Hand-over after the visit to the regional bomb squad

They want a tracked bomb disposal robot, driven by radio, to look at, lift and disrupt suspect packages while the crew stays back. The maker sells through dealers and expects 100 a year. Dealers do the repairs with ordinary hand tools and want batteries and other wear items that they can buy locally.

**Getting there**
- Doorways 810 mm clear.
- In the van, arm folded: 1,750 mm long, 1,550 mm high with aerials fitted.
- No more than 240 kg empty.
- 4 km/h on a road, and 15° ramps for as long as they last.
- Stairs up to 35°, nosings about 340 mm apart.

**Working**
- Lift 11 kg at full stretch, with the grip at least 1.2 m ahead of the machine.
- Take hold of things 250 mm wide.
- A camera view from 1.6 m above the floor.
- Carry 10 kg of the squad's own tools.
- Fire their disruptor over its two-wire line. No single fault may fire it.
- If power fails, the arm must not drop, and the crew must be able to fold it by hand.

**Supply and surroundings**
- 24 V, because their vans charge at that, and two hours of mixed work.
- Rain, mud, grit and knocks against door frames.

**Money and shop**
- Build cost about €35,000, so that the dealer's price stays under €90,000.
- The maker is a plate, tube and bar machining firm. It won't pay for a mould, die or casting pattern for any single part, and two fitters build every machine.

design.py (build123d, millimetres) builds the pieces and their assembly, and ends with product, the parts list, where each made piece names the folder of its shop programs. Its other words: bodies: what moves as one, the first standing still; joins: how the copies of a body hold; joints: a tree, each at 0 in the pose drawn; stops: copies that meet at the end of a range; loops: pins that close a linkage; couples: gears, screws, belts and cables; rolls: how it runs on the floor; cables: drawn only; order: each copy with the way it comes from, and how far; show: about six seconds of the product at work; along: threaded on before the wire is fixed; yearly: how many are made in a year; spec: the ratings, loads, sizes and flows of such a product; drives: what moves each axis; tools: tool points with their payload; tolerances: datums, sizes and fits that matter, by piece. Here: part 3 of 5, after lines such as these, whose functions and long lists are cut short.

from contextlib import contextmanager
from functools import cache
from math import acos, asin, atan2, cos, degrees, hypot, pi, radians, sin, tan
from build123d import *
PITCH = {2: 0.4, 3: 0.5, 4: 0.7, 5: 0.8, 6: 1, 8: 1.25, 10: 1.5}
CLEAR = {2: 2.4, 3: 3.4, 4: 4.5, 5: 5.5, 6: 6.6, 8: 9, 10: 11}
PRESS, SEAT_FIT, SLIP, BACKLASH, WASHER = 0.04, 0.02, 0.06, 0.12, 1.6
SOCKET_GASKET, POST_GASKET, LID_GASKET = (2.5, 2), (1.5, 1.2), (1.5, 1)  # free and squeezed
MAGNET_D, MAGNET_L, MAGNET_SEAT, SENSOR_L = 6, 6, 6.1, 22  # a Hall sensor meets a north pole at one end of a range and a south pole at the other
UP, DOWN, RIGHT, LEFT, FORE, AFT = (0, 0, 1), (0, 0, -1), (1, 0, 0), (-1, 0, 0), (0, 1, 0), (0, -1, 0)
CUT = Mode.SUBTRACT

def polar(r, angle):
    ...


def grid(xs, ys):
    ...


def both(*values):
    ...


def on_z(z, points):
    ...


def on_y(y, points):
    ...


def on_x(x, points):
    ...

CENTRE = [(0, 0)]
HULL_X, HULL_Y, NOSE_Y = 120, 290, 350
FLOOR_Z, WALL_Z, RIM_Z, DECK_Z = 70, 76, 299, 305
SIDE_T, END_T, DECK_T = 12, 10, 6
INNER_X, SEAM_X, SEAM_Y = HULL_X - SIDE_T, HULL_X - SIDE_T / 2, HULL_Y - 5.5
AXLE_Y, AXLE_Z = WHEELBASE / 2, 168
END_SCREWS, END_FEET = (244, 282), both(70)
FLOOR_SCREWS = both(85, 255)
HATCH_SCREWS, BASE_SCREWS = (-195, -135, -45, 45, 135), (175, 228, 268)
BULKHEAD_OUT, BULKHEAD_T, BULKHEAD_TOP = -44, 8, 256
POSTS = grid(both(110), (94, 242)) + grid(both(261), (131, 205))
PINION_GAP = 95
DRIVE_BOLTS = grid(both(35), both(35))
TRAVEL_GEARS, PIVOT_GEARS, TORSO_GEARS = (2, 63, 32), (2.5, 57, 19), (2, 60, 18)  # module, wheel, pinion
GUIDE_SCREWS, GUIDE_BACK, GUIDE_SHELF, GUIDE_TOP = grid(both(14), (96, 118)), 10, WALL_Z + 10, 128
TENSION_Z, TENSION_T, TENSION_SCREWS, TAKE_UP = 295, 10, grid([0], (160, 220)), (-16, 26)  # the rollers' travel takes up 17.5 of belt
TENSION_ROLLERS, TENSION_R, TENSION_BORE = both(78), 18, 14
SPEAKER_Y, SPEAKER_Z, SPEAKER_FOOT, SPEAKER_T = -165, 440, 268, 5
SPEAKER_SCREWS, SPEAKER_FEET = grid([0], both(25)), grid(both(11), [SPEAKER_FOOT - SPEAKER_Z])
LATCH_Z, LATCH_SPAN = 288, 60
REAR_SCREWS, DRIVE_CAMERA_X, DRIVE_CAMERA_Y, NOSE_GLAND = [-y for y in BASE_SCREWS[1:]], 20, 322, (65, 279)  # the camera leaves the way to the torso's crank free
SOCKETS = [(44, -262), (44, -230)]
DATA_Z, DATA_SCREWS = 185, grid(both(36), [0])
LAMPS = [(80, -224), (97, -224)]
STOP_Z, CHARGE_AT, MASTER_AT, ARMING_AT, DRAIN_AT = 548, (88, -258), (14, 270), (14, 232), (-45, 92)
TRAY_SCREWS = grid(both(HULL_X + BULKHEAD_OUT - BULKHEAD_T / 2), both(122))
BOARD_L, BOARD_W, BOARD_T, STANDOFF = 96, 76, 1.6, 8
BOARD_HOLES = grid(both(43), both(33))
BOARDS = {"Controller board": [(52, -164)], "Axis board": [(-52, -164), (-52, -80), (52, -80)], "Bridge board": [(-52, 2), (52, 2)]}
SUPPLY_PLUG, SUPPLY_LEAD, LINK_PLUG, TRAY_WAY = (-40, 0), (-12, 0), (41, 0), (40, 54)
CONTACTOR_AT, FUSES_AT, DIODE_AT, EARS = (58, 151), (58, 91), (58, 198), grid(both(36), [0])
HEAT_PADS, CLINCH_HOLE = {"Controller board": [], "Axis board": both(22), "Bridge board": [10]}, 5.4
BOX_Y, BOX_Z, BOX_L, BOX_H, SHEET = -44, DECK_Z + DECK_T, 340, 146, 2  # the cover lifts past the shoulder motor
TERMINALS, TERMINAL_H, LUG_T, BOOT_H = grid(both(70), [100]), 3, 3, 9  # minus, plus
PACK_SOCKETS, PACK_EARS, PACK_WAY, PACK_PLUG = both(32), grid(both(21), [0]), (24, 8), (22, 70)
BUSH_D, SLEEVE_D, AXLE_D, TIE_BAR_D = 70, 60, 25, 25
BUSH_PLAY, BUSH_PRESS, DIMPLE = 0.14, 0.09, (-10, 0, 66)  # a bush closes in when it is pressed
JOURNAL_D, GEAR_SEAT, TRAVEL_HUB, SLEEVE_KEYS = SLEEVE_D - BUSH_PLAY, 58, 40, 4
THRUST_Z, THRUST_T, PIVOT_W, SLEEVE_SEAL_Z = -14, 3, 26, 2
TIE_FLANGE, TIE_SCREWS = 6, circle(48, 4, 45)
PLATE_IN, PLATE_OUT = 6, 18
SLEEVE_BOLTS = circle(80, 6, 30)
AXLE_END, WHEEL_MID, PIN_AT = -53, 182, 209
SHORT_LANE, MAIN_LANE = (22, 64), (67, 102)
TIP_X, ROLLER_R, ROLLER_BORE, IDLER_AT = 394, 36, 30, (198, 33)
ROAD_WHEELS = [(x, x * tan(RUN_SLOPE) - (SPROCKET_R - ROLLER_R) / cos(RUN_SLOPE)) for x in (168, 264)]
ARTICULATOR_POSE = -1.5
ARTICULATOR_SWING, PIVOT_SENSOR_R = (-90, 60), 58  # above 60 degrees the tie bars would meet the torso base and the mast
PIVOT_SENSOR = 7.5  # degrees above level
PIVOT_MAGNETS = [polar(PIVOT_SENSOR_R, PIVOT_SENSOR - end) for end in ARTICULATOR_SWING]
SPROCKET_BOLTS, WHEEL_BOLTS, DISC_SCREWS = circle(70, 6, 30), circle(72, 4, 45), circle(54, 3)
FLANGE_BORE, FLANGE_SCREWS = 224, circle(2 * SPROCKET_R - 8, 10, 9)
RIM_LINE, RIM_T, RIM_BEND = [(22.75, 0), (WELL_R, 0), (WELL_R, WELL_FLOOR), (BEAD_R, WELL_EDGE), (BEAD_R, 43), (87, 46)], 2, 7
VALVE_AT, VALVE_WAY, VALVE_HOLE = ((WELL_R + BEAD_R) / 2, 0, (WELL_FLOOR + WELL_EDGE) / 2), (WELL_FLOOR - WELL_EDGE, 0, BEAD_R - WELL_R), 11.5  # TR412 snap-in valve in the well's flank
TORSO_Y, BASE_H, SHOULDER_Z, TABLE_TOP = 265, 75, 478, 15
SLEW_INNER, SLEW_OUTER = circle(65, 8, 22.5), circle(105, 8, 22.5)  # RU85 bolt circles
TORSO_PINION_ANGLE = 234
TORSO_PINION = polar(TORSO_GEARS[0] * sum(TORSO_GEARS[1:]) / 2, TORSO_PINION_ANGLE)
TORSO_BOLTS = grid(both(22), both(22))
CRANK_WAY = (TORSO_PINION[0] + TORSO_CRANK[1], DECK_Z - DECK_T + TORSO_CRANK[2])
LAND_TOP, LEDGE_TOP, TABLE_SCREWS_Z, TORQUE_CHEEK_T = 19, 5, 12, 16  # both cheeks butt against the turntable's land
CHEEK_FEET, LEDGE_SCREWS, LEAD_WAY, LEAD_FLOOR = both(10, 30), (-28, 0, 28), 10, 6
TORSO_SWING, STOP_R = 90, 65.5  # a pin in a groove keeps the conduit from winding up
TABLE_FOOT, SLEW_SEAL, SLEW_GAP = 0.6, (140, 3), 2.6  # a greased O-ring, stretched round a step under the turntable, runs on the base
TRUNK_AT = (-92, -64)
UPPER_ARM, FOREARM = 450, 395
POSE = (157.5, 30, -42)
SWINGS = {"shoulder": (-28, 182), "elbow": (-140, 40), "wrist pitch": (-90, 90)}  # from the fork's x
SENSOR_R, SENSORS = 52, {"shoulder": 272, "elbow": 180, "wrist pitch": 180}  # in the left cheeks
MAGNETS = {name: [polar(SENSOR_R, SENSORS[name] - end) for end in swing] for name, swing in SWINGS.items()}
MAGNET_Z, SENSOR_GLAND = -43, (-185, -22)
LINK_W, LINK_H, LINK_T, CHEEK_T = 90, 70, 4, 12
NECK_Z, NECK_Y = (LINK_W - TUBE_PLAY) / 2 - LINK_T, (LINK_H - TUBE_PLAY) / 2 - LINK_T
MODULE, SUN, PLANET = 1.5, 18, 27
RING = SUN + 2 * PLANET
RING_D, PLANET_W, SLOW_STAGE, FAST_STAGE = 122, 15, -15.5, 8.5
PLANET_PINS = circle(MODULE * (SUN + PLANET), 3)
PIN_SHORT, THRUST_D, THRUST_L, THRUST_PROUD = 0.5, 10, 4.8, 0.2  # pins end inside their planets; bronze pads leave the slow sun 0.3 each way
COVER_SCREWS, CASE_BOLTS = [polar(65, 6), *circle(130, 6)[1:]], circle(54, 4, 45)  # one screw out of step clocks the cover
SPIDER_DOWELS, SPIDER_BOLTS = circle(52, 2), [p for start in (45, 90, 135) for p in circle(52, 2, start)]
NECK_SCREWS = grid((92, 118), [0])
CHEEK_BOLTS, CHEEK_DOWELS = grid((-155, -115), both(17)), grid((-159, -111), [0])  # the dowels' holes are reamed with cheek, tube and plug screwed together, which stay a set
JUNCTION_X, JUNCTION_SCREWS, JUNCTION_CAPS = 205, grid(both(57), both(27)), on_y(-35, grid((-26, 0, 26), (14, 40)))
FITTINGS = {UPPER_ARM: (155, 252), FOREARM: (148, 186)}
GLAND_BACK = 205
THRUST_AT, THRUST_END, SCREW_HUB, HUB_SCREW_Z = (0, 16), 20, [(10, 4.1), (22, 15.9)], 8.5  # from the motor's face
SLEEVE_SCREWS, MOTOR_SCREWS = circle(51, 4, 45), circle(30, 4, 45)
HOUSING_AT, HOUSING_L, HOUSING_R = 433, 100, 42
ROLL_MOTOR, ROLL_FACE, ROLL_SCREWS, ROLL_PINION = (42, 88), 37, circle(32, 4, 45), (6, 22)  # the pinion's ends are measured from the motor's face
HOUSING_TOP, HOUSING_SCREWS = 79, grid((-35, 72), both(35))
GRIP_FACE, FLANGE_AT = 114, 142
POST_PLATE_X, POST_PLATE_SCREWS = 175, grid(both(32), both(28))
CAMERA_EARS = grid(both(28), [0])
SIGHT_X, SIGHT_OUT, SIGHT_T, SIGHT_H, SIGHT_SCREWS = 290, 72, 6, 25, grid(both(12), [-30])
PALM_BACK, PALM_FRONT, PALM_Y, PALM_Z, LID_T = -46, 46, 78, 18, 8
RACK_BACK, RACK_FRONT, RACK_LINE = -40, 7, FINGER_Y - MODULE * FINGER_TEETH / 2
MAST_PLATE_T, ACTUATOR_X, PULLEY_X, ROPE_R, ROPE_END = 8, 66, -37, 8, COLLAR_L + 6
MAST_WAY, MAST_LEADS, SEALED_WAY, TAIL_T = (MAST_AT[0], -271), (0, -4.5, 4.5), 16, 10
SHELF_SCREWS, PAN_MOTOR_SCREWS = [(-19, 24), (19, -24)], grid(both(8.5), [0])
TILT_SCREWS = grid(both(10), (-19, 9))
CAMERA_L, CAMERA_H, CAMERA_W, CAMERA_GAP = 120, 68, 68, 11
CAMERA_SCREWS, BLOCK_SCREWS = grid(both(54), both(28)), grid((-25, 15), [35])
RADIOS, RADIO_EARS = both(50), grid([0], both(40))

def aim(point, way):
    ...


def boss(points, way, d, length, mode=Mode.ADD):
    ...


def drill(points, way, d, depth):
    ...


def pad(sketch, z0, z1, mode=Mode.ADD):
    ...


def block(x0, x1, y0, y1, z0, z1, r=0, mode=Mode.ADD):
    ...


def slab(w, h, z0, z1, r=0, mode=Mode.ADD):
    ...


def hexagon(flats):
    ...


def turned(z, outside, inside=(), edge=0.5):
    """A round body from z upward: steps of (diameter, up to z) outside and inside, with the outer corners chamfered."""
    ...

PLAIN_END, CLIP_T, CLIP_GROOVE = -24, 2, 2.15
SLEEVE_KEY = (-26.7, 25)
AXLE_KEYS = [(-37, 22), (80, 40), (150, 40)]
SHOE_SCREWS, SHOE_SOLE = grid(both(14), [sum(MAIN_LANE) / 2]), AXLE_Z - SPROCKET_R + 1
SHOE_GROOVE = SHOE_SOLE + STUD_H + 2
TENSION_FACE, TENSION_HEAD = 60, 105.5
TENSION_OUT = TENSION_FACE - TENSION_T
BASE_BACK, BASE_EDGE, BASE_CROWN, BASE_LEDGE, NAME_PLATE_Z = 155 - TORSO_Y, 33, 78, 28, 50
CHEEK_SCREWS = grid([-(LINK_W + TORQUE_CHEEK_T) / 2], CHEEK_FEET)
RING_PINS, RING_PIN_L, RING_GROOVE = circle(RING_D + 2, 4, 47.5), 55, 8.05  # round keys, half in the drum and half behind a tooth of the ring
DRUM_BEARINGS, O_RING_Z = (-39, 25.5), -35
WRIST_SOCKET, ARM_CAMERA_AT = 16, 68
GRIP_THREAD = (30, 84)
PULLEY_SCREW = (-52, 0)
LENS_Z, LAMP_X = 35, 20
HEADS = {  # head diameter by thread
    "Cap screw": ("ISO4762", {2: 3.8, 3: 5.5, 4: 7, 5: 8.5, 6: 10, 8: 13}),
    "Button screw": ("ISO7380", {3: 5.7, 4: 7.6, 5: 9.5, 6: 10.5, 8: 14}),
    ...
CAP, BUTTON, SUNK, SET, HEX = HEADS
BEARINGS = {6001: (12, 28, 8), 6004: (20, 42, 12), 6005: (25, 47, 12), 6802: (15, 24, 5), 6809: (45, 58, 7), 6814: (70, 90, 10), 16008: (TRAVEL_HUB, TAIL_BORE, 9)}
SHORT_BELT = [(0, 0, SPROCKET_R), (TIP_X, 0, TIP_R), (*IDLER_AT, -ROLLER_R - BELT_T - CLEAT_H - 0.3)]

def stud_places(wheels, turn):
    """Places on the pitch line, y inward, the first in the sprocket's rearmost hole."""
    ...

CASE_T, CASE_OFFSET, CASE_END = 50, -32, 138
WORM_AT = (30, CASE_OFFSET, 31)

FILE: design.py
def make_terminal_boot(length):
    """A ring lug, or a fuse on its lug, in an insulating cover."""
    with BuildPart() as p:
        block(-11, length - 11, -11, 11, 0, BOOT_H, 8)
        drill([(0, 0, 0)], UP, CLEAR[6], LUG_T)
        drill([(0, 0, LUG_T)], UP, 12, BOOT_H)
    return p.part


def make_battery_socket():
    with BuildPart() as p:
        add(make_eared_box(32, 16, PACK_PLUG[0], PACK_EARS))
        slab(PACK_WAY[0] - 0.6, PACK_WAY[1] - 0.6, -SHEET - DECK_T, 0, 3)
        slab(26, 11, 8, PACK_PLUG[0], 2, CUT)
    return p.part


def make_battery_plug():
    with BuildPart() as p:
        slab(32, 16, *PACK_PLUG, 3)
        slab(26, 11, 9, PACK_PLUG[0], 2)
    return p.part


def make_aiming_camera():
    with BuildPart() as p:
        turned(-SIGHT_T, [(6, 0), (18, 8)])
        boss([(-35, 0, SIGHT_H)], RIGHT, 38, 75)
        fillet(p.edges().group_by(Axis.X)[0], 10)
        boss([(28, 0, SIGHT_H)], RIGHT, 42, 12)
        drill([(40, 0, SIGHT_H)], LEFT, 34, 5)
    return p.part


def make_eared_box(w, l, h, ears, lens=0):
    with BuildPart() as p:
        slab(w, l, 0, h, 3)
        slab(2 * ears[1][0] + 10, 16, 0, 3, 3)
        drill(on_z(0, ears), UP, CLEAR[4], 3)
        if lens:
            boss([(0, l / 2, h / 2)], FORE, lens, 12)
            drill([(0, l / 2 + 12, h / 2)], AFT, lens - 5, 5)
    return p.part


def make_radio():
    with BuildPart() as p:
        slab(90, 110, 0, 32, 4)
        drill(on_z(0, RADIO_EARS), UP, 4, 10)
    return p.part


def make_vent():
    with BuildPart() as p:
        slab(40, 14, 0, 6, 6)
        fillet(p.edges().group_by(Axis.Z)[-1], 2)
    return p.part


def make_speaker():
    with BuildPart() as p:
        with Locations(Rot(0, 0, 45)):
            Box(108, 108, 52, align=(Align.CENTER, Align.CENTER, Align.MIN))
        chamfer(p.edges().group_by(Axis.Z)[-1], 5)
        with Locations(Rot(0, 0, 45) * Pos(0, 0, 52)):
            with GridLocations(9, 0, 9, 1):
                Box(4, 78, 6, mode=CUT)
        drill(on_z(0, SPEAKER_SCREWS), UP, 5, 10)
    return p.part


def make_latch():
    with BuildPart() as p:
        block(-10, 10, -8, LATCH_SPAN + 8, 0, 2, 3)
        block(-7, 7, 8, LATCH_SPAN - 8, 2, 10, 3)
        drill(on_z(0, grid([0], (0, LATCH_SPAN))), UP, CLEAR[4], 2)
    return p.part


ELBOW_H, ELBOW_L, STUB_L, PLUG_H = 26, 28, 6, 46


def make_connector():
    """A right-angle fitting on an M16 x 1.5 stub; its outlet looks along +x."""
    with BuildPart() as p:
        turned(-STUB_L, [(16, 0), (26, 8), (23, ELBOW_H + 12)])
        boss([(0, 0, ELBOW_H)], RIGHT, 20, ELBOW_L)
    return p.part


def make_conduit_nipple():
    with BuildPart() as p:
        turned(-STUB_L, [(16, 0), (15, 14)])
        pad(hexagon(18), 0, 5)
        drill([(0, 0, -STUB_L)], UP, 12, 20)
    return p.part


def make_conduit_elbow():
    """It swivels on its nipple, which is screwed in first."""
    with BuildPart() as p:
        turned(5, [(26, 13), (23, ELBOW_H + 12)], [(15, 14), (12, ELBOW_H), (0, ELBOW_H + 12)])
        boss([(0, 0, ELBOW_H)], RIGHT, 20, ELBOW_L)
        drill([(0, 0, 5)], UP, 12, ELBOW_H - 5)
        drill([(-7, 0, ELBOW_H)], RIGHT, 14.2, ELBOW_L + 7)
    return p.part


ACTUATOR_L, ACTUATOR_ROD = 400, 560


def make_actuator_tube():
    with BuildPart() as p:
        turned(-ACTUATOR_L, [(34, 0)], [(20.1, -60), (0, 0)])
        drill([(0, 0, 0)], DOWN, 8, 16)
    return p.part


def make_actuator_motor():
    with BuildPart() as p:
        boss([(0, 0, -30)], AFT, 46, 92)
        drill([(0, 0, 0)], DOWN, 34, 60)
    return p.part


def make_actuator_rod():
    with BuildPart() as p:
        turned(0, [(20, ACTUATOR_ROD)])
        drill([(0, 0, 0)], UP, 8, 16)
    return p.part


def make_pulley_block():
    with BuildPart() as p:
        block(-7, 16, -7, 7, 0, 3, 2)
        for y in (-7, 4):
            block(8, 16, y, y + 3, 3, 20)
        boss([(PULLEY_X - PULLEY_SCREW[0], -4, 15)], FORE, 14, 8)
        drill([(0, 0, 0)], UP, CLEAR[5], 3)
        block(5.5, 16, -2, 2, 0, 3, mode=CUT)
    return p.part


def make_lamp():
    with BuildPart() as p:
        turned(-5, [(5, 0), (16, 8)])
        boss([(-18, 0, 27)], RIGHT, 42, 50)
        fillet(p.edges().group_by(Axis.X)[0], 12)
        drill([(32, 0, 27)], LEFT, 36, 3)
    return p.part


def make_zoom_camera():
    with BuildPart() as p:
        block(-38, 32, 5 - CAMERA_H / 2, 24, LENS_Z - 25, LENS_Z + 25, 2)
        boss([(32, 0, LENS_Z)], RIGHT, 36, 18)
        drill(on_y(5 - CAMERA_H / 2, BLOCK_SCREWS), FORE, 3, 8)
    return p.part


# ---------------------------------------------------------------- list of pieces
PIECES = {}
ALU, ALU_SHEET, ALU_TUBE = "aluminium 6061-T6", "aluminium 5052-H32", "aluminium 6063-T6"
SHAFT_STEEL, GEAR_STEEL, STAINLESS = "alloy steel 42CrMo4", "case-hardening steel 16MnCr5", "stainless steel 303"
GREY, OLIVE, BLACK, RED = "#7d8286 paint", "#55573a paint", "black plastic", "#c0281e plastic"


def made(material, finish, names):
    for name in names.split(", "):
        PIECES[name] = {"folder": name.lower().replace(" ", "_"), "material": material, "finish": finish}


def bought(name, what, finish=None, grams=None, material=None, **more):
    PIECES[name] = {k: v for k, v in dict(bought=what, finish=finish, grams=grams, material=material, **more).items() if v}


def threads(points, way, m, depth, male=False):
    return [{"male": male, "d": m, "pitch": PITCH.get(m, 1.5), "from": list(p), "to": list(Vector(p) + Vector(way) * depth)} for p in points]


def dowel_positions(face, holes, zone):
    """The two dowel holes of a joint output, from the face that seats and the pilot: any drum fits any cheek."""
    return {"datums": [[0, 16, face], [0, 10, face - 3]], "features": [{"at": [x, y, face + holes], "size": "H7", "position": zone} for x, y in SPIDER_DOWELS]}


def stub(m, length):
    return threads([(0, 0, 0)], DOWN, m, length, True)


made(ALU, "aluminium", "Side plate, Front plate, Rear plate, Floor, Deck, Hatch, Bulkhead, Bulkhead post, Sprocket hub, Wheel hub, Torso base, Turntable, "
     "Left torso cheek, Right torso cheek, Left link cheek, Right link cheek, Drum, Drum cover, Input boss, Tube plug, Junction box, Post block, Nut block, Motor sleeve, "
     "Wrist adaptor, Wrist housing, Wrist cover, Roll spindle, Palm, Palm lid, Inner link, Outer link, Jaw, Mast foot, Mast gusset, Mast yoke, Head plate, Pan base, "
     "Head base, Head cap, Camera case, Mast tail, Camera lug, Camera mount, Roller stud, Tension plate, Tension spacer")
made("aluminium 7075-T6", "aluminium", "Speaker bracket, Tie bar")
made(ALU, "#8b8d93 paint", "Articulator plate, Sprocket, Tip wheel, Tip disc")
made(ALU, GREY, "Radio frame")
made(ALU_SHEET, "aluminium", "Board tray, Battery tray, Battery cover, Head shelf, Camera lid, Tray bracket")
made(ALU_SHEET, GREY, "Radio case, Radio lid, Radio bracket, Radio gusset")
made(ALU_SHEET, OLIVE, "Tool tray")
made(ALU_TUBE, "aluminium", "Upper arm tube, Forearm tube, Wrist tube, Slide tube, Outer mast, Middle mast, Inner mast, Head shell")
made(SHAFT_STEEL, "blackened steel", "Plain sleeve, Driven sleeve, Axle, Plain axle, Axle spacer, Bearing spacer, Tip spacer, Axle washer, Spider, Carrier, Ring gear, Input shaft, Torso gear, Finger gear, Grip screw")
made(GEAR_STEEL, "blackened steel", "Travel gear, Travel pinion, Pivot gear, Pivot pinion, Torso pinion, Roll gear, Roll pinion, Sun, Planet")
made(STAINLESS, "stainless steel", "Tip axle, Tip cap, Link pin, Pivot cap, Pan spindle")
made("phosphor bronze", "bronze", "Pivot bush, Tail bush, Grip rack")
made("brass C260", "brass", "Data plate")
made("brass C360", "brass", "Pan gear, Pan pinion, Guide pin")
made("acetal (POM)", "#c9cacc plastic", "Idler, Road wheel, Arm rest, Tension roller")
made("acetal (POM)", BLACK, "Front guide, Rear guide, Outer mouth guide, Middle tail guide, Middle mouth guide, Inner tail guide, Battery chock")
made("HDPE", BLACK, "Belt guide")
made("steel DC01", "white paint", "Rim half, Valve rim half")
made("foam", "black rubber", "Battery pad")
made("rubber NBR", "black rubber", "Jaw pad")
made("FR4", "green plastic", "Controller board, Axis board, Bridge board")
made(ALU, "aluminium", "Guide bracket, Rest beam, Rest leg, Sprocket flange")
made(ALU_SHEET, "white paint", "Pose scale")
made(STAINLESS, "stainless steel", "Tension stud")
made("phosphor bronze", "bronze", "Thrust pad")
made("rubber EPDM", "black rubber", "Socket gasket, Post gasket")
made("foam", "black rubber", "Camera gasket")
made("rubber NBR", "black rubber", "Coupling disc")
PIECES["Grip screw"]["threads"] = threads([(0, 0, GRIP_THREAD[0])], UP, 10, GRIP_THREAD[1] - GRIP_THREAD[0], True)
PIECES["Grip rack"]["threads"] = threads([(RACK_BACK, 0, 0)], RIGHT, 10, 22)


def unit(name, what, grams, holes, finish="#6f7f8a paint"):
    bought(f"{name} motor", what, finish, grams[0], threads=holes)
    bought(f"{name} output", what, "steel", grams[1])


unit("Travel", "right-angle gear motor 24 V 600 W 3000 rpm, 20:1, with spring-applied brake", (6500, 300), threads(on_z(0, DRIVE_BOLTS), DOWN, 8, 16), "black paint")
unit("Pivot", "gear motor 24 V 240 W 6500 rpm, 1300:1, self-locking worm and planetary output stages for 250 N m", (4700, 400), threads(on_z(0, DRIVE_BOLTS), DOWN, 8, 16))
unit("Torso", "gear motor 24 V 60 W 2700 rpm: 10:1 planetary, 40:1 self-locking worm with crank stub", (1500, 100), threads(on_z(0, TORSO_BOLTS), DOWN, 5, 14))
for name, head in (("Shoulder", 7), ("Joint", 4.5)):
    what = f"rare-earth motor 24 V 150 W 7300 rpm on a hollow-shaft gearbox: {head}:1 planetary, 40:1 self-locking worm on 32 centres with crank stub"
    unit(name, what, (1400, 220), None)
    bought(f"{name} worm", what, "steel", 100)
for name, rating in (("Extension", "90 W 7000 rpm, 12:1"), ("Grip", "90 W 7000 rpm, 27:1")):
    unit(name, f"planetary gear motor 36 mm 24 V {rating}", (420, 10), threads(on_z(0, MOTOR_SCREWS), DOWN, 3, 9), "black paint")
unit("Roll", "planetary gear motor 42 mm 24 V 40 W 6000 rpm, 319:1, steel gearhead for 15 N m and 22 peak, keyed 12 mm shaft, with spring-applied brake", (620, 35), threads(on_z(0, ROLL_SCREWS), DOWN, 4, 12), "black paint")

PIECES["Roll output"]["threads"] = threads([(0, 0, ROLL_PINION[1] - 0.3)], DOWN, 4, 9.7)
unit("Pan", "planetary gear motor 22 mm 24 V 4 W, 840:1", (85, 5), threads(on_z(0, PAN_MOTOR_SCREWS), DOWN, 2, 6))
unit("Tilt", "worm gear motor 24 V 2.2 N m 5 rpm, self-locking, with 10k potentiometer", (170, 10), threads(on_z(0, TILT_SCREWS), DOWN, 3, 9))
bought("Pan pot", "three-turn potentiometer 10k, 22 mm", "blue plastic", 20, threads=threads(on_z(0, PAN_MOTOR_SCREWS), DOWN, 2, 6))
bought("Pan pot shaft", "three-turn potentiometer 10k, 22 mm", "steel", 5)
ACTUATOR = "linear actuator 24 V 30 W, 500 N, 305 stroke, self-locking, with end switches"
bought("Actuator tube", ACTUATOR, "aluminium", 550, threads=threads([(0, 0, 0)], DOWN, 8, 16))
bought("Actuator motor", ACTUATOR, BLACK, 450)
bought("Actuator rod", ACTUATOR, "blackened steel", 400, threads=threads([(0, 0, 0)], UP, 8, 16))
LEAD_SCREW = "lead screw Tr10x2 with motor hub and flanged bronze nut"
bought("Lead screw", LEAD_SCREW, "steel", 130, threads=threads([(11, 0, HUB_SCREW_Z)], LEFT, 4, 7))
bought("Lead nut", LEAD_SCREW, "bronze", 40)
for number in BEARINGS:
    for ring, share in (("inner", 0.3), ("outer", 0.7)):
        grams = {6809: 40, 6814: 140, 16008: 130}.get(number)
        bought(f"Bearing {number} {ring}", f"ball bearing {number}" + "-2RS" * (number != 16008) if grams else f"BEARING {number}", grams and "steel", grams and grams * share)
bought("Thrust bearing", "needle thrust bearing 10x24x4, AXK 1024 with two AS washers", "steel", 9)
bought("Slew inner", "crossed roller bearing 55x120x15, sealed on both sides", "steel", 350, threads=threads(on_z(0, SLEW_INNER), UP, 5, 15))
bought("Slew outer", "crossed roller bearing 55x120x15, sealed on both sides", "steel", 650)
bought("Axle seal", "lip seal 32x47x7", "black rubber", 10, "rubber NBR")
bought("Drum seal", "lip seal 70x78x5", "black rubber", 10, "rubber NBR")
bought("Cover seal", "ORING 117x2.5")
bought("Sleeve seal", "ORING 55x2.5")
bought("Slew seal", "ORING 140x3")
bought("Tilt seal", "lip seal 8x14x3", "black rubber", 1, "rubber NBR")
bought("End sensor", "sealed linear Hall sensor 5 V in an M8 body", "steel", 8, threads=threads([(0, 0, SENSOR_L)], DOWN, 8, SENSOR_L, True))
bought("Magnet", "neodymium magnet 6 x 6, nickel-plated", "steel", 1.3)
bought("Thrust washer", "support washer DIN 988 S60x75x3", "steel", 37)
for size in (SLEEVE_D, GEAR_SEAT):
    bought(f"Circlip {size}", f"circlip DIN 471 {size}x2", "blackened steel", 13, "spring steel")
for name in ("Hatch seal", "Radio seal"):
    bought(name, f"closed-cell EPDM sponge strip 4 x 4 for the {name.lower()}", "black rubber", 4, "foam")
bought("Heat pad", "thermal gap pad 64 x 16 x 7", "#6f8fb0 plastic", 20, "silicone rubber")
bought("Planet bush", "wrapped POM-lined steel bush ISO 3547 10x12x15", "bronze", 4)  # greased; pressed into H7 its bore is 10.04 to 10.11, which runs free on an m6 pin
for name, size, grams in (("Dowel", "10 m6 x 24", 15), ("Spider pin", "10 m6 x 26", 16), ("Carrier pin", "10 m6 x 22", 14), ("Ring pin", "8 m6 x 55", 22), ("Stop pin", "8 m6 x 20", 8)):
    bought(name, f"hardened and ground dowel pin ISO 8734 {size}", "steel", grams, "steel 100Cr6, hardened")
bought("Sleeve key", "parallel key DIN 6885 A 8x7x25", "steel", 10)
bought("Short key", "parallel key DIN 6885 A 8x7x22", "steel", 9)
bought("Long key", "parallel key DIN 6885 A 8x7x40", "steel", 17)
bought("Flanged screw", "flanged button screw M10x25, class 10.9", "steel", 22, "steel", threads=stub(10, 25))
bought("Lock nut", "ISO7040 M6")
bought("Clinch nut", "CLINCH M4")
bought("Washer M8", "ISO7089 M8")
bought("Washer M6", "ISO7089 M6")
bought("Wide washer M4", "wide washer 4.3 x 16 x 1", "steel", 1.2)
bought("Wide washer M5", "wide washer ISO 7093 5.3 x 15 x 1.2", "steel", 1.5)
bought("Knuckle washer", "wide washer 5.3 x 25 x 1.2", "steel", 4)
bought("Standoff", f"STANDOFF M3x{STANDOFF}")
bought("Tyre", "tubeless knobbly tyre 13x5.00-6", "black rubber", 2300, "rubber NR")
bought("Tyre valve", "snap-in tyre valve TR412 with cap", "black rubber", 10, "rubber EPDM")
bought("Short belt", "cleated track belt 42 wide, 40 studs at 40.2, aramid cords, pinned splice", "#55565a plastic", 990, "rubber")
bought("Main belt", "cleated track belt 35 wide, 38 studs at 40.2, aramid cords, pinned splice", "#55565a plastic", 800, "rubber")
bought("Release pin", "ball-lock quick-release pin 8x25", RED, 35, "steel")
bought("Battery", "sealed AGM lead-acid battery 12 V 35 Ah, U1, with M6 insert terminals", BLACK, 11000, threads=threads(on_y(-TERMINAL_H, TERMINALS), FORE, 6, 10))
bought("Terminal boot", "ring lug M6 for 16 mm2 in an insulating boot", BLACK, 12)
bought("Battery socket", "keyed two-pole battery connector 120 A, IP67, potted panel socket and plug", RED, 30)
bought("Battery plug", "keyed two-pole battery connector 120 A, IP67, potted panel socket and plug", RED, 35)
bought("Charge socket", "keyed circular charging socket 24 V 15 A with cap, M16x1.5", OLIVE, 40, threads=stub(16, STUB_L))
bought("Buffer", "rubber buffer 40 x 20 with M8 stud", "black rubber", 45, "rubber NR", threads=stub(8, 23))
bought("Contactor", "contactor 24 V 150 A with coil diode", BLACK, 250)
bought("Return diode", "Schottky diode module 100 V 120 A on an insulated base", BLACK, 60)
bought("Fuse", "battery terminal fuse 58 V 100 A in an insulating boot", RED, 35)
bought("Fuse block", "blade fuse block 32 V with return bar: switched 2 x 40 A and 3 x 30 A, live 7.5 A and 15 A", BLACK, 130)
bought("Box camera", "sealed colour camera 12 V 2 W", "aluminium", 180)
bought("Aiming camera", "bullet camera 12 V 2 W", BLACK, 130, threads=stub(6, SIGHT_T))
bought("Microphone", "weatherproof microphone 12 V 0.1 W", BLACK, 70, threads=stub(6, 8))
bought("Zoom camera", "zoom camera block 12 V 4 W", BLACK, 230, threads=threads(on_y(5 - CAMERA_H / 2, BLOCK_SCREWS), FORE, 3, 8))
bought("Window", "glass disc 41.8 x 2.5", "clear", 8, "glass")
bought("Lamp", "LED spot lamp 12 V 6 W", "aluminium", 110, threads=stub(5, 5))
bought("Radio", "radio transceiver module 12 V 8 W", "aluminium", 350, threads=threads(on_z(0, RADIO_EARS), UP, 4, 10))
bought("Long aerial", "whip aerial 770 on M16 mount", BLACK, 220, threads=stub(16, 10))
bought("Short aerial", "stub aerial 135 on M16 mount", BLACK, 60, threads=stub(16, 10))
bought("Gland nut", "lock nut M16x1.5", "steel", 6, threads=threads([(0, 0, 0)], UP, 16, 4))
bought("Gland", "GLAND M16", BLACK)
bought("Cable bush", "rubber cable sleeve 5.5 x 3.5 x 12", "black rubber", 1, "rubber CR")
bought("Small gland", "cable gland M8 for cables of 2 to 3.5", "steel", 5, "brass", threads=stub(8, 4))
bought("Conduit nipple", "two-part swivel conduit elbow M16x1.5", "aluminium", 10, "aluminium", threads=stub(16, STUB_L))
bought("Conduit elbow", "two-part swivel conduit elbow M16x1.5", "aluminium", 35, "aluminium")
bought("Port cap", "blanking plug M16x1.5", BLACK, 5, "PA6", threads=stub(16, 4))
bought("Crank cap", "blanking plug M20x1.5 with O-ring and coin slot", BLACK, 8, "PA6", threads=stub(20, 8))  # goes in without compound, so that the crew can take it out
bought("Drain", "breather drain M16x1.5 with sintered filter", "steel", 20, threads=stub(16, END_T))
bought("Vent", "self-adhesive membrane vent under an oblong hood", BLACK, 4, "PA6")
bought("Connector", "keyed circular connector with right-angle plug, M16x1.5", OLIVE, 60, threads=stub(16, STUB_L))
bought("Straight connector", "keyed circular connector with straight plug, M16x1.5", OLIVE, 55, threads=stub(16, STUB_L))
bought("Stop button", "emergency stop button 24 V 6 A in a sealed housing, M16", RED, 70, threads=stub(16, SPEAKER_T))
bought("Master switch", "two-pole key switch 24 V 5 A, M16: off, on, and a sprung start position", "steel", 35, threads=stub(16, 24))
bought("Arming switch", "key switch 24 V 5 A, M16, key free only when off", "steel", 35, threads=stub(16, 24))
bought("Green lamp", "panel LED 24 V, M8, green", "green plastic", 4, threads=stub(8, 14))
bought("Red lamp", "panel LED 24 V, M8, red", RED, 4, threads=stub(8, 14))
bought("Red post", "binding post in an insulating M8 nylon body, red", RED, 8, threads=stub(8, 5))
bought("Black post", "binding post in an insulating M8 nylon body, black", BLACK, 8, threads=stub(8, 5))
bought("Speaker", "weatherproof speaker 8 ohm 5 W", BLACK, 420, threads=threads(on_z(0, SPEAKER_SCREWS), UP, 5, 10))
bought("Slip ring", "capsule slip ring 22 mm, 2 x 10 A", BLACK, 25)
bought("Slip ring rotor", "capsule slip ring 22 mm, 2 x 10 A", BLACK, 10)
bought("Latch", "draw latch with keeper", "brass", 40)
bought("Pulley block", "upright pulley block for 1.5 mm wire rope", "steel", 20)

# ---------------------------------------------------------------- where each copy goes, in the order of assembly
PLACES, BODIES, JOINS, JOINTS, COUPLES, DRIVES, STOPS, LOOPS, STEPS = {}, {"hull": []}, [], [], [], [], [], [], [[]]
FLIP, ON_X = Rot(180, 0, 0), Location(Plane.YZ)


def point(frame, *p):
    return [round(v, 3) for v in (frame * Pos(*p)).position]


def heading(frame, way):
    return [round(v, 6) for v in (frame * Pos(*way)).position - frame.position]


def copy(name, body, place):
    PLACES.setdefault(name, []).append(place)
    BODIES.setdefault(body, []).append(f"{name}-{len(PLACES[name])}")
    return BODIES[body][-1]


def step(copies, frame, way, travel=1500, **how):
    STEPS[-1].append({"put": copies, **(how or {"from": heading(frame, way), "travel": travel})})


def join(a, b, how="press"):
    JOINS.append([a, b, how])


def put(name, body, place, way=UP, into=None, by="press", **how):
    """One copy, which comes from way in its own frame."""
    new = copy(name, body, place)
    step([new], place, way, **how)
    if into:
        join(new, into, by)
    return new


def screws(kind, m, length, body, frame, points, way=DOWN, sunk=0, **how):
    name = f"{kind} M{m}x{length}"
    bought(name, f"{HEADS[kind][0]} M{m}x{length}")
    step([copy(name, body, frame * aim(p, -Vector(way))) for p in points], frame, -Vector(way), length + 5 + sunk, **how)


def side_screws(kind, m, length, body, frame, half, points):
    for s in (-1, 1):
        screws(kind, m, length, body, frame, on_y(s * half, points), (0, -s, 0))


def guide_pins(body, frame, half, points, tube):
    return [put("Guide pin", body, frame * aim(p, (0, s, 0)), into=tube, travel=12) for s in (-1, 1) for p in on_y(s * half, points)]


def grommet(d, t, body, place, wall, travel=1500):
    """place lies on the wall's far face."""
    name = f"Grommet {d}x{t}"
    bought(name, f"cable grommet for a hole of {d} in a wall of {t}", "black rubber", 2, "rubber EPDM")
    put(name, body, place, into=wall, by="snap", travel=travel)


def sealing_grommet(t, body, place, wall):
    name = f"Sealing grommet {SEALED_WAY}x{t}"
    bought(name, f"sealing cable grommet for three leads of 3.5, for a hole of {SEALED_WAY} in a wall of {t}", "black rubber", 3, "rubber EPDM")
    put(name, body, place, into=wall, by="snap")


def conduit_elbow(body, place):
    put("Conduit nipple", body, place)
    put("Conduit elbow", body, place)


def pair(first, second, place, way=UP, turn=0):
    """The fixed and the moving part of a bought unit, each as (name, body)."""
    parts = [copy(*first, place), copy(*second, place * Rot(0, 0, turn))]
    step(parts, place, way)
    return parts


def bearing(number, outer_body, inner_body, place, way, housing):
    outer, inner = pair((f"Bearing {number} outer", outer_body), (f"Bearing {number} inner", inner_body), place, way)
    join(outer, housing)
    return inner


@contextmanager
def group(name, frame, way, travel=1500):
    STEPS.append([])
    yield
    steps = STEPS.pop()
    STEPS[-1].append({"group": name, "steps": steps})
    step(["@" + name], frame, way, travel)


def joint(name, on, frame, span=None, kind="hinge", moves=None, axis=None):
    JOINTS.append({"name": name, "type": kind, "on": on, "moves": moves or name, "at": point(frame, 0, 0, 0), "axis": list(axis or heading(frame, UP)), **({"range": list(span)} if span else {})})


def couple(follows, drive, ratio, between=None, **more):
    COUPLES.append({k: v for k, v in dict(follows=follows, drive=drive, ratio=ratio, between=between, **more).items() if v})


def drive(name, by, rated, peak, speed, brake=False):
    """Travel and roll have brakes; arm, articulators and mast hold by a self-locking worm or screw."""
    DRIVES.append({"joint": name, "by": by, "rated": rated, "peak": peak, "speed": speed, "brake": brake})


def meshing(turn, toward, count, other):
    """How far a gear of other teeth is turned to mesh with one of count teeth, from which it lies toward."""
    return toward + 180 + 180 / other - (turn - toward) * count / other


SIDES, ENDS = {1: "right", -1: "left"}, {1: "front", -1: "rear"}
WORLD, DECK = Location(), Pos(0, 0, DECK_Z)


def flank(side):
    return Location(Plane((side * HULL_X, 0, 0), (0, side, 0), (side, 0, 0)))


def corner(side, end):
    return Location(Plane((side * HULL_X, end * AXLE_Y, AXLE_Z), (0, end, 0), (side, 0, 0)))


def articulator(side, end):
    return corner(side, end) * Rot(0, 0, side * end * ARTICULATOR_POSE)


def pivot_sensor(end):
    return corner(end, end) * Pos(*polar(PIVOT_SENSOR_R, PIVOT_SENSOR), BULKHEAD_OUT + 1) * FLIP


def fit_pivot(side, end, plate):
    """Bush, sleeve, articulator plate and axle of one corner; gives its gear."""
    at, swung, driven = corner(side, end), articulator(side, end), side == end
    arm, axle = f"{ENDS[end]} articulators", f"{SIDES[side]} {ENDS[end]} wheel"
    put("Pivot bush", "hull", at, into=plate)
    with group(f"{axle} pivot", at, UP):
        tube = put("Driven sleeve" if driven else "Plain sleeve", arm, swung)
        put("Articulator plate", arm, swung * Pos(0, 0, (PLATE_IN + PLATE_OUT) / 2) * (WORLD if driven else FLIP), DOWN if driven else UP)
        screws(CAP, 8, 20, arm, swung, on_z(27, SLEEVE_BOLTS))
        put("Sleeve seal", arm, at * Pos(0, 0, SLEEVE_SEAL_Z), DOWN)
        races = [bearing(6005, arm, axle, at * Pos(0, 0, AXLE_END if driven else PLAIN_END), DOWN, tube)]
        if driven:
            put("Axle spacer", axle, at * Pos(0, 0, AXLE_END + 12))
        put("Bearing spacer", axle, at)
        races.append(bearing(6005, arm, axle, at * Pos(0, 0, 34), UP, tube))
        put("Axle seal", arm, at * Pos(0, 0, 46), into=tube)
    if driven:
        for k in range(SLEEVE_KEYS):
            put("Sleeve key", arm, swung * Rot(0, 0, 360 * k / SLEEVE_KEYS) * Pos(GEAR_SEAT / 2 - 4, 0, SLEEVE_KEY[0]), RIGHT, tube, travel=30)
    back = swung * Pos(0, 0, THRUST_Z - (PIVOT_W if driven else THRUST_T))
    gear = put("Pivot gear" if driven else "Thrust washer", arm, back, DOWN)
    put(f"Circlip {GEAR_SEAT if driven else SLEEVE_D}", arm, back, DOWN, tube, "snap")
    for centre in PIVOT_MAGNETS * driven:
        put("Magnet", arm, back * Pos(*centre, -1), DOWN, gear, "glue", travel=20)
    shaft = put("Plain axle" if driven else "Axle", axle, at)
    for race in races:
        join(race, shaft)
    for z, length in AXLE_KEYS[driven:]:
        put("Long key" if length == 40 else "Short key", axle, at * Pos(AXLE_D / 2 - 4, 0, z), RIGHT, shaft, travel=30)
    if not driven:
        gear = put("Travel gear", axle, at * Pos(0, 0, AXLE_END), DOWN)
    put("Axle washer", axle, at * Pos(0, 0, AXLE_END) * FLIP)
    screws(SUNK, 8, 20, axle, at, [(0, 0, AXLE_END - 6)], UP)
    joint(axle, "hull", at, axis=LEFT)
    return gear


def fit_side(side):
    wall = flank(side)
    with group(f"{SIDES[side]} side", wall, UP):
        plate = put("Side plate", "hull", wall)
        gears = {end: fit_pivot(side, end, plate) for end in ENDS}
        with group(f"{SIDES[side]} drives", wall, DOWN):
            face = wall * Pos(0, 0, BULKHEAD_OUT)
            bulkhead = put("Bulkhead", "hull", face)
            put("Tail bush", "hull", corner(side, side) * Pos(0, 0, BULKHEAD_OUT), into=bulkhead)
            put("End sensor", "hull", pivot_sensor(side))
            join(bearing(16008, "hull", f"{SIDES[side]} {ENDS[-side]} wheel", corner(side, -side) * Pos(0, 0, AXLE_END), UP, bulkhead), gears[-side])
            for post in POSTS:
                put("Bulkhead post", "hull", face * Pos(*post))
            screws(SUNK, 8, 20, "hull", face, on_z(-BULKHEAD_T, POSTS), UP)
            for end in ENDS:
                pivot = side == end
                name, (_, big, small) = ("Pivot", PIVOT_GEARS) if pivot else ("Travel", TRAVEL_GEARS)
                axis = f"{ENDS[end]} articulators" if pivot else f"{SIDES[side]} {ENDS[end]} wheel"
                at, rotor = corner(side, end) * Pos(-PINION_GAP, 0, BULKHEAD_OUT - BULKHEAD_T), f"{axis} pinion"
                turn = meshing(ARTICULATOR_POSE * pivot, 180, big, small)
                motor = pair((f"{name} motor", "hull"), (f"{name} output", rotor), at, DOWN, turn)
                screws(SUNK, 8, 20, "hull", at, on_z(BULKHEAD_T, DRIVE_BOLTS))
                pinion = put(f"{name} pinion", rotor, at * Pos(0, 0, 11 if pivot else 9) * Rot(0, 0, turn), into=motor[1])
                joint(rotor, "hull", at, axis=(end, 0, 0) if pivot else LEFT)
                couple(rotor, axis, -big / small, [pinion, gears[end]])
                drive(axis, motor, *((590, 750, 10) if pivot else (65, 120, 457, True)))
        screws(SUNK, 8, 25, "hull", wall, on_z(0, POSTS))


def axle_of(body):
    return next(c for c in BODIES[body] if c.startswith(("Axle-", "Plain axle-")))


def fit_roller(name, roller, on, place, screw=65):
    put(name, roller, place)
    put("Roller stud", on, place)
    screws(SUNK, 8, screw, on, place, on_z(71, CENTRE))
    joint(roller, on, place, axis=LEFT)


def fit_tensioner(side):
    wall = flank(side)
    for at in TENSION_SCREWS:
        put("Tension spacer", "hull", wall * Pos(*at))
    put("Tension plate", "hull", wall * Pos(0, TENSION_Z, TENSION_OUT))
    for at in on_z(TENSION_FACE, TENSION_SCREWS):
        put("Washer M8", "hull", wall * Pos(at))
    screws(CAP, 8, 75, "hull", wall, on_z(TENSION_FACE + WASHER, TENSION_SCREWS))
    for k, y in enumerate(TENSION_ROLLERS):
        roller, at = f"{SIDES[side]} tension roller {k + 1}", wall * Pos(y, TENSION_Z)
        put("Tension roller", roller, at)
        put("Tension stud", "hull", at)
        screws(SUNK, 6, 55, "hull", at, on_z(TENSION_HEAD, CENTRE))
        joint(roller, "hull", at, axis=LEFT)


def fit_belt_guide(side):
    at = flank(side) * Location(Plane((0, 0, 0), LEFT, FORE))
    with group(f"{SIDES[side]} belt guide", at, FORE):
        put("Guide bracket", "hull", at)
        put("Belt guide", "hull", at, DOWN)
        screws(SUNK, 6, 35, "hull", at, on_z(SHOE_GROOVE, SHOE_SCREWS), UP)
    screws(CAP, 8, 20, "hull", flank(side), on_z(GUIDE_BACK, GUIDE_SCREWS))


def fit_tracks(side):
    sprockets = {}
    fit_belt_guide(side)
    for end in ENDS:
        at, swung, up = corner(side, end), articulator(side, end), side * end
        here, arm = f"{SIDES[side]} {ENDS[end]}", f"{ENDS[end]} articulators"
        axle, tip = f"{here} wheel", f"{here} tip wheel"
        put("Sprocket hub", axle, at)
        screws(SET, 8, 12, axle, at * Pos(DIMPLE), [(-12, 0, 0)], RIGHT)
        sprockets[end] = put("Sprocket", axle, at)
        screws(SUNK, 6, 20, axle, at, on_z(105, SPROCKET_BOLTS))
        put("Sprocket flange", axle, at * Pos(0, 0, 102.5))
        screws(BUTTON, 4, 10, axle, at, on_z(105, FLANGE_SCREWS))
        nose = swung * Pos(TIP_X, 0)
        stud = max((s.position for s in stud_places(SHORT_BELT, -ARTICULATOR_POSE)), key=lambda v: v.X)
        spin = nose * Rot(0, 0, up * degrees(atan2(stud.Y, stud.X - TIP_X)))
        with group(tip, at, UP):
            wheel = put("Tip wheel", tip, spin)
            races = [bearing(6004, tip, arm, nose * Pos(0, 0, 24), DOWN, wheel)]
            put("Tip spacer", arm, nose)
            races.append(bearing(6004, tip, arm, nose * Pos(0, 0, 52), UP, wheel))
            put("Tip disc", tip, spin * Pos(0, 0, 19), DOWN)
            screws(SUNK, 3, 10, tip, spin, on_z(19, DISC_SCREWS), UP)
            pin = put("Tip axle", arm, nose, DOWN)
            for race in races:
                join(race, pin)
            put("Tip cap", arm, nose * Pos(0, 0, 64))
            screws(SUNK, 6, 16, arm, nose, on_z(70.5, CENTRE))
        put("Flanged screw", arm, nose * Pos(0, 0, PLATE_IN) * FLIP, travel=30)
        joint(tip, arm, nose, axis=LEFT)
        for k, (x, y) in enumerate([IDLER_AT, *ROAD_WHEELS]):
            fit_roller("Road wheel" if k else "Idler", f"{here} roller {k + 1}", arm, swung * Pos(x, up * y), 80 if k == 2 else 65)
        belt = put("Short belt", arm, swung * Pos(0, 0, sum(SHORT_LANE) / 2) * (WORLD if up > 0 else FLIP), in_place="wound")  # laid round open and pinned shut while the tip axle is slack
        couple(tip, axle, None, [wheel, sprockets[end]], belt=belt)
    fit_tensioner(side)
    belt = put("Main belt", "hull", flank(side) * Pos(-AXLE_Y, AXLE_Z, sum(MAIN_LANE) / 2), in_place="wound")  # laid round open and pinned shut while its rollers are down
    couple(f"{SIDES[side]} {ENDS[side]} wheel", f"{SIDES[side]} {ENDS[-side]} wheel", None, [sprockets[side], sprockets[-side]], belt=belt)


def fit_wheel(side, end):
    at, axle = corner(side, end) * Pos(0, 0, WHEEL_MID), f"{SIDES[side]} {ENDS[end]} wheel"
    with group(axle, at, UP):
        put("Wheel hub", axle, at)
        with group(f"{axle} rim", at, UP):
            inner = put("Rim half", axle, at * FLIP, DOWN)
            outer = put("Valve rim half", axle, at, into=inner, by="weld")  # airtight MIG seam in the groove between the halves
            put("Tyre valve", axle, at * aim(VALVE_AT, VALVE_WAY), DOWN, outer, "snap", travel=40)
            tyre = put("Tyre", axle, at, into=outer, by="snap")  # each bead drops into the well and is levered over the flange
            join(tyre, inner)
        screws(CAP, 8, 16, axle, at, on_z(RIM_T, WHEEL_BOLTS))
    put("Release pin", axle, corner(side, end) * Location(Plane((0, 0, PIN_AT), UP, (0, -side * end, 0))), into=axle_of(axle), by="snap", path=[[0, 0, -31], [side * 100, 0, 0]])
    return [axle, tyre]


TRAY = Pos(0, 0, BULKHEAD_TOP)
TORSO = DECK * Pos(0, TORSO_Y)
TRUNK = TORSO * Pos(*TRUNK_AT, 44) * Rot(0, 0, 180)
DECK_PLUGS = [DECK * Pos(*at) for at in SOCKETS]
TORSO_MOTOR = TORSO * Pos(*TORSO_PINION, -DECK_T) * Rot(0, 0, -90)
REAR_WALL = Location(Plane((0, -HULL_Y, 0), RIGHT, AFT))
DRIVE_CAMERA = Pos(DRIVE_CAMERA_X, DRIVE_CAMERA_Y, DECK_Z - DECK_T) * Rot(0, 180, 0)


def fit_data_plate(at):
    put("Data plate", "hull", at)
    screws(BUTTON, 3, 6, "hull", at, on_z(1, DATA_SCREWS))


def fit_hull():
    put("Floor", "hull", Pos(0, 0, FLOOR_Z))
    for end in ENDS:
        joint(f"{ENDS[end]} articulators", "hull", Pos(0, end * AXLE_Y, AXLE_Z), [a - ARTICULATOR_POSE for a in ARTICULATOR_SWING], axis=(end, 0, 0))
    for side in SIDES:
        fit_side(side)
    screws(SUNK, 5, 20, "hull", WORLD, on_z(FLOOR_Z, grid(both(SEAM_X), FLOOR_SCREWS)), UP)
    put("Rear plate", "hull", REAR_WALL)
    put("Front plate", "hull", Rot(0, 0, 180) * REAR_WALL)
    put("Small gland", "hull", aim((NOSE_GLAND[0], HULL_Y, NOSE_GLAND[1]), FORE))
    put("Crank cap", "hull", aim((CRANK_WAY[0], HULL_Y, CRANK_WAY[1]), FORE))
    for side in SIDES:
        screws(SUNK, 4, 25, "hull", flank(side), on_z(0, grid(both(SEAM_Y), END_SCREWS)))
    screws(SUNK, 4, 16, "hull", WORLD, on_z(FLOOR_Z, grid(END_FEET, both(SEAM_Y))), UP)
    fit_data_plate(REAR_WALL * Pos(0, DATA_Z))
    for name, at in (("Master switch", MASTER_AT), ("Arming switch", ARMING_AT), ("Drain", DRAIN_AT)):
        put(name, "hull", REAR_WALL * Pos(*at))
    for end in ENDS:
        arm, at = f"{ENDS[end]} articulators", articulator(end, end) * Pos(*ROAD_WHEELS[1], -HULL_X)
        put("Tie bar", arm, at, RIGHT)
        for s, hole in grid((-1, 1), TIE_SCREWS):
            screws(CAP, 6, 16, arm, at, [(*hole, s * (HULL_X + PLATE_IN - TIE_FLANGE))], (0, 0, s))
    with group("electronics", WORLD, UP):
        tray = put("Board tray", "hull", TRAY)
        grommet(14, SHEET, "hull", TRAY * Pos(*TRAY_WAY), tray)
        for name, places in BOARDS.items():
            for at in (TRAY * Pos(*p) for p in places):
                posts = [copy("Standoff", "hull", at * Pos(*hole)) for hole in BOARD_HOLES]
                step(posts, at, DOWN)
                for post in posts:
                    join(post, tray)
                for y in HEAT_PADS[name]:  # under the transistors; the tray leads their heat into the hull
                    put("Heat pad", "hull", at * Pos(0, y, SHEET), into=tray, by="glue")
                put(name, "hull", at * Pos(0, 0, STANDOFF))
                screws(BUTTON, 3, 8, "hull", at, on_z(STANDOFF + BOARD_T, BOARD_HOLES))
        for name, at in (("Contactor", CONTACTOR_AT), ("Fuse block", FUSES_AT), ("Return diode", DIODE_AT)):
            for ear in EARS:
                put("Clinch nut", "hull", TRAY * Pos(*at) * Pos(*ear) * FLIP, into=tray)
            put(name, "hull", TRAY * Pos(*at, SHEET))
            screws(BUTTON, 4, 8, "hull", TRAY * Pos(*at), on_z(SHEET + 3, EARS))
    screws(BUTTON, 4, 10, "hull", TRAY, on_z(SHEET, TRAY_SCREWS))
    with group("deck", WORLD, UP):
        deck = put("Deck", "hull", DECK)
        sealing_grommet(DECK_T, "hull", DECK * Pos(*MAST_WAY, -DECK_T), deck)
        grommet(LEAD_WAY, DECK_T, "hull", TORSO * Pos(0, 0, -DECK_T), deck)
        turn = meshing(0, TORSO_PINION_ANGLE, *TORSO_GEARS[1:]) + 90
        motor = pair(("Torso motor", "hull"), ("Torso output", "torso pinion"), TORSO_MOTOR, DOWN, turn)
        screws(SUNK, 5, 16, "hull", TORSO_MOTOR, on_z(DECK_T, TORSO_BOLTS))
        put("Torso pinion", "torso pinion", TORSO_MOTOR * Pos(0, 0, 15) * Rot(0, 0, turn), into=motor[1])
        for at in DECK_PLUGS:
            put("Straight connector", "hull", at)
        put("Charge socket", "hull", DECK * Pos(*CHARGE_AT))
        for name, at in zip(("Green lamp", "Red lamp"), LAMPS):
            put(name, "hull", DECK * Pos(*at))
        put("Box camera", "hull", DRIVE_CAMERA)
        screws(CAP, 4, 8, "hull", DRIVE_CAMERA, on_z(3, CAMERA_EARS))
    screws(BUTTON, 6, 20, "hull", DECK, on_z(0, grid([SEAM_X], REAR_SCREWS)))


SHOULDER = Pos(0, TORSO_Y, SHOULDER_Z) * ON_X
UPPER = SHOULDER * Rot(0, 0, POSE[0])
FORE_LINK = UPPER * Pos(UPPER_ARM, 0) * Rot(0, 0, POSE[1] - POSE[0])
WRIST = FORE_LINK * Pos(FOREARM, 0) * Rot(0, 0, POSE[2] - POSE[1])
# Arm and articulators have no encoders: the operator judges the pose by camera. An end sensor stops each at both ends of its range, and a drive that stalls is cut off by its current
PITCH_JOINTS = {  # fork's body and frame, drum's body and frame, the way the motor points, its angle as drawn, drive
    "shoulder": ("torso", SHOULDER, "upper arm", UPPER, 180, POSE[0], (520, 650, 6.5)),
    "elbow": ("upper arm", UPPER * Pos(UPPER_ARM, 0), "forearm", FORE_LINK, 90, POSE[1] - POSE[0], (350, 450, 10)),
    "wrist pitch": ("forearm", FORE_LINK * Pos(FOREARM, 0), "wrist", WRIST, 180, POSE[2] - POSE[1], (350, 450, 10)),
}


def gear_case(name):
    return PITCH_JOINTS[name][1] * Rot(0, 0, PITCH_JOINTS[name][4]) * Pos(0, 0, LINK_W / 2 + CHEEK_T)


def end_sensor(name):
    return PITCH_JOINTS[name][1] * Pos(*polar(SENSOR_R, SENSORS[name]), -LINK_W / 2 - 0.5) * FLIP


def fit_planets(name, stage, on, at, z, ring, ratio):
    for k, centre in enumerate(PLANET_PINS):
        body, place = f"{name} {stage} planet {k + 1}", at * Pos(*centre, z) * Rot(0, 0, 120 * k)
        with group(body, at, DOWN):
            planet = put("Planet", body, place * Rot(0, 0, ring[1] * RING / PLANET))
            put("Planet bush", body, place, into=planet)
        joint(body, on, place)
        couple(body, name, ratio, [planet, ring[0]], planet=True)

def fit_drum(name, cheek=CHEEK_T, screw=20):
    """Two planetary stages in one ring. The slow carrier stands still in the fork, so the drum turns back at 1 in 24."""
    fork, fixed, link, at, _, bend, _ = PITCH_JOINTS[name]
    rotor, middle, stage = f"{name} input", f"{name} carrier", RING / SUN
    fast, sun = fixed * Rot(0, 0, -stage * bend), fixed * Rot(0, 0, -stage * (stage + 2) * bend)
    joint(name, fork, at, [end - bend for end in SWINGS[name]], moves=link)
    joint(rotor, fork, at)
    joint(middle, fork, at)
    with group(f"{name} drum", at, UP):
        drum = put("Drum", link, at)
        race = bearing(6814, link, fork, at * Pos(0, 0, DRUM_BEARINGS[1]), DOWN, drum)
        hub = put("Input boss", fork, fixed, DOWN, race)  # a sleeve backs the inner ring through the seal's empty bore
        put("Drum seal", link, at * Pos(0, 0, NECK_Z - 5), into=drum)
        race = bearing(6001, fork, rotor, at * Pos(0, 0, 37), UP, hub)
        shaft = put("Input shaft", rotor, sun, DOWN, race)
        put("Thrust pad", rotor, sun * Pos(0, 0, FAST_STAGE - THRUST_PROUD), DOWN, shaft)
        for centre in RING_PINS:
            put("Ring pin", link, at * Pos(*centre, NECK_Z - RING_PIN_L), into=drum)
        ring = put("Ring gear", link, at, DOWN, drum)  # it drops over the pins while the drum is warm
        fit_planets(name, "fast", middle, fast, FAST_STAGE, (ring, (1 + stage) * bend), (1 + stage) * RING / PLANET)
        couple(rotor, f"{name} fast planet 1", -stage * (stage + 2) * PLANET / RING / (1 + stage), [shaft, BODIES[f"{name} fast planet 1"][0]], planet=True)
        with group(middle, at, DOWN):
            carrier = put("Carrier", middle, fast)
            for centre in PLANET_PINS:
                put("Carrier pin", middle, fast * Pos(*centre, PIN_SHORT), into=carrier)
            gear = put("Sun", middle, fast, DOWN, carrier)
        fit_planets(name, "slow", fork, fixed, SLOW_STAGE, (ring, bend), RING / PLANET)
        couple(middle, f"{name} slow planet 1", -PLANET / SUN, [gear, BODIES[f"{name} slow planet 1"][0]], planet=True)
        with group(f"{name} cover", at, DOWN):
            cover = put("Drum cover", link, at)
            put("Cover seal", link, at * Pos(0, 0, O_RING_Z))
            for centre in MAGNETS[name]:
                put("Magnet", link, at * Pos(*centre, MAGNET_Z), into=cover, by="glue")
            race = bearing(6814, link, fork, at * Pos(0, 0, DRUM_BEARINGS[0]), UP, cover)
            spider = put("Spider", fork, fixed, into=race)  # a sleeve backs the inner ring through the seal's empty bore
            put("Drum seal", link, at * Pos(0, 0, -44.3), DOWN, cover)
            for centre in PLANET_PINS:
                put("Spider pin", fork, fixed * Pos(*centre, SLOW_STAGE + PLANET_W - PIN_SHORT) * FLIP, DOWN, spider)
            put("Thrust pad", fork, fixed * Pos(0, 0, SLOW_STAGE - 0.5 + THRUST_PROUD - THRUST_L), into=spider)
            for centre in SPIDER_DOWELS:
                put("Dowel", fork, fixed * Pos(*centre, -LINK_W / 2 - CHEEK_T), DOWN, spider)
        screws(SUNK, 4, 12, link, at, on_z(-44.5, COVER_SCREWS), UP)
        if link != "wrist":
            fit_tube(f"{link.capitalize()} tube", link, at)
    screws(BUTTON, 8, screw, fork, fixed, on_z(-LINK_W / 2 - cheek, SPIDER_BOLTS), UP)
    put("End sensor", fork, end_sensor(name), travel=40)
    return -stage * (stage + 2) * bend


def fit_gear_case(name, turn):
    fork, _, _, _, way, _, rating = PITCH_JOINTS[name]
    kind = "Shoulder" if name == "shoulder" else "Joint"
    at, crank = gear_case(name), gear_case(name) * aim(WORM_AT, LEFT)
    case, wheel, worm = copy(f"{kind} motor", fork, at), copy(f"{kind} output", f"{name} input", at * Rot(0, 0, turn - way)), copy(f"{kind} worm", f"{name} crank", crank)
    step([case, wheel, worm], at, UP)
    joint(f"{name} crank", fork, crank)
    couple(f"{name} crank", f"{name} input", 40, [worm, wheel], unit=True)
    drive(name, [case, wheel], *rating)
    screws(CAP, 5, 75, fork, gear_case(name), on_z(CASE_T, CASE_BOLTS))


def fit_torso():
    table = TORSO * Pos(0, 0, BASE_H)
    joint("torso", "hull", table, both(TORSO_SWING))
    joint("torso pinion", "hull", TORSO_MOTOR)
    with group("torso", WORLD, UP):
        base = put("Torso base", "hull", TORSO)
        pair(("Slew outer", "hull"), ("Slew inner", "torso"), table * Pos(0, 0, -15))
        screws(CAP, 5, 20, "hull", table, on_z(-5.4, SLEW_OUTER))
        conduit_elbow("hull", TRUNK)
        fit_data_plate(Location(Plane((0, NOSE_Y, DECK_Z + NAME_PLATE_Z), LEFT, FORE)))
        with group("turntable", WORLD, UP):
            plate = put("Turntable", "torso", table)
            pin = put("Stop pin", "torso", table * Pos(0, STOP_R, TABLE_TOP - 20), into=plate)
            put("Slew seal", "torso", table * Pos(0, 0, SLEW_GAP / 2), DOWN)
            grommet(LEAD_WAY, LEAD_FLOOR + 3, "torso", table * Pos(0, 0, -3), plate)
            put("Left torso cheek", "torso", SHOULDER * Pos(0, 0, -LINK_W / 2 - TORQUE_CHEEK_T), DOWN)
            screws(SUNK, 8, 30, "torso", table, on_z(TABLE_FOOT, CHEEK_SCREWS), UP)
        screws(CAP, 5, 20, "torso", table, on_z(TABLE_SCREWS_Z, SLEW_INNER), sunk=LAND_TOP - TABLE_SCREWS_Z)
        turn = fit_drum("shoulder", TORQUE_CHEEK_T, 25)
        put("Right torso cheek", "torso", SHOULDER * Pos(0, 0, LINK_W / 2))
        screws(BUTTON, 6, 25, "torso", table, on_x(LINK_W / 2 + CHEEK_T, grid(LEDGE_SCREWS, [TABLE_SCREWS_Z])), LEFT)
        fit_gear_case("shoulder", turn)
        gear = put("Torso gear", "torso", TORSO * Pos(0, 0, 10), DOWN)
        screws(CAP, 5, 55, "torso", TORSO, on_z(10, SLEW_INNER), UP)
    for side in SIDES:
        screws(CAP, 6, 50, "hull", DECK, on_z(BASE_LEDGE, grid([side * SEAM_X], BASE_SCREWS)), path=[[0, 0, 53], [side * 25, 0, 0], [0, 0, 900]])
    couple("torso pinion", "torso", -TORSO_GEARS[1] / TORSO_GEARS[2], ["Torso pinion-1", gear])
    drive("torso", ["Torso motor-1", "Torso output-1"], 110, 170, 12)
    STOPS.extend({"joint": "torso", "at": at, "between": [pin, base]} for at in both(TORSO_SWING))


def fit_tube(name, body, at):
    put(name, body, at, RIGHT, travel=60)
    for s in (-1, 1):
        screws(BUTTON, 8, 20, body, at, on_y(s * LINK_H / 2, NECK_SCREWS), (0, -s, 0))


def elbow_place(at, x, turn):
    return at * Pos(x, 0, -LINK_W / 2) * Rot(0, 0, turn) * FLIP


JUNCTION = UPPER * Pos(JUNCTION_X, -LINK_H / 2) * Rot(90, 0, 0)


def fit_link(body, at, length, next_joint):
    fork, outside = at * Pos(length, 0), LINK_W / 2 + CHEEK_T
    for x, turn in zip(FITTINGS[length], (180, 0)):
        conduit_elbow(body, elbow_place(at, x, turn))
    put("Gland", body, fork * Pos(-GLAND_BACK, 0, LINK_W / 2))
    put("Small gland", body, fork * Pos(*SENSOR_GLAND, -LINK_W / 2) * FLIP, travel=40)
    insert = put("Tube plug", body, fork, RIGHT)
    put("Left link cheek", body, fork * Pos(0, 0, -outside), RIGHT)
    for centre in CHEEK_DOWELS:
        put("Dowel", body, fork * Pos(*centre, 3 - outside), DOWN, insert, travel=40)
    screws(BUTTON, 8, 30, body, fork, on_z(-outside, CHEEK_BOLTS), UP)
    turn = fit_drum(next_joint)
    put("Right link cheek", body, fork * Pos(0, 0, LINK_W / 2))
    screws(BUTTON, 8, 30, body, fork, on_z(outside, CHEEK_BOLTS))
    fit_gear_case(next_joint, turn)


AXIAL = WRIST * ON_X
HOUSING = AXIAL * Pos(0, 0, HOUSING_AT)
PALM = WRIST * Pos(HOUSING_AT + FLANGE_AT - PALM_BACK, 0) * Rot(-90, 0, 0)
POST_BLOCK = WRIST * Pos(POST_PLATE_X, LINK_H / 2 + POST_GASKET[1]) * Rot(-90, 0, 0)
WRIST_PLUG = WRIST * Pos(HOUSING_AT + WRIST_SOCKET, HOUSING_TOP) * Rot(-90, 0, 180)
ARM_CAMERA = WRIST * Pos(HOUSING_AT + ARM_CAMERA_AT, HOUSING_TOP) * Rot(-90, 0, -90)
SIGHT_MOUNT = WRIST * Pos(SIGHT_X, LINK_H / 2) * Rot(-90, 0, 0)
SIGHT = SIGHT_MOUNT * Pos(0, -SIGHT_OUT, SIGHT_T)


def fit_screw_drive(name, body, rotor, at, screw):
    """A gearmotor turns a screw by a set screw on its flat; the thrust goes into a bearing on each side of the screw's hub."""
    with group(rotor, at, DOWN):
        motor = pair((f"{name} motor", body), (f"{name} output", rotor), at)
        put("Thrust bearing", body, at * Pos(0, 0, THRUST_AT[0]))
        spindle = put(screw, rotor, at)
        screws(SET, 4, 8, rotor, at, [(11, 0, HUB_SCREW_Z)], LEFT)
        put("Thrust bearing", body, at * Pos(0, 0, THRUST_AT[1]))
    joint(rotor, body, at)
    return motor, spindle
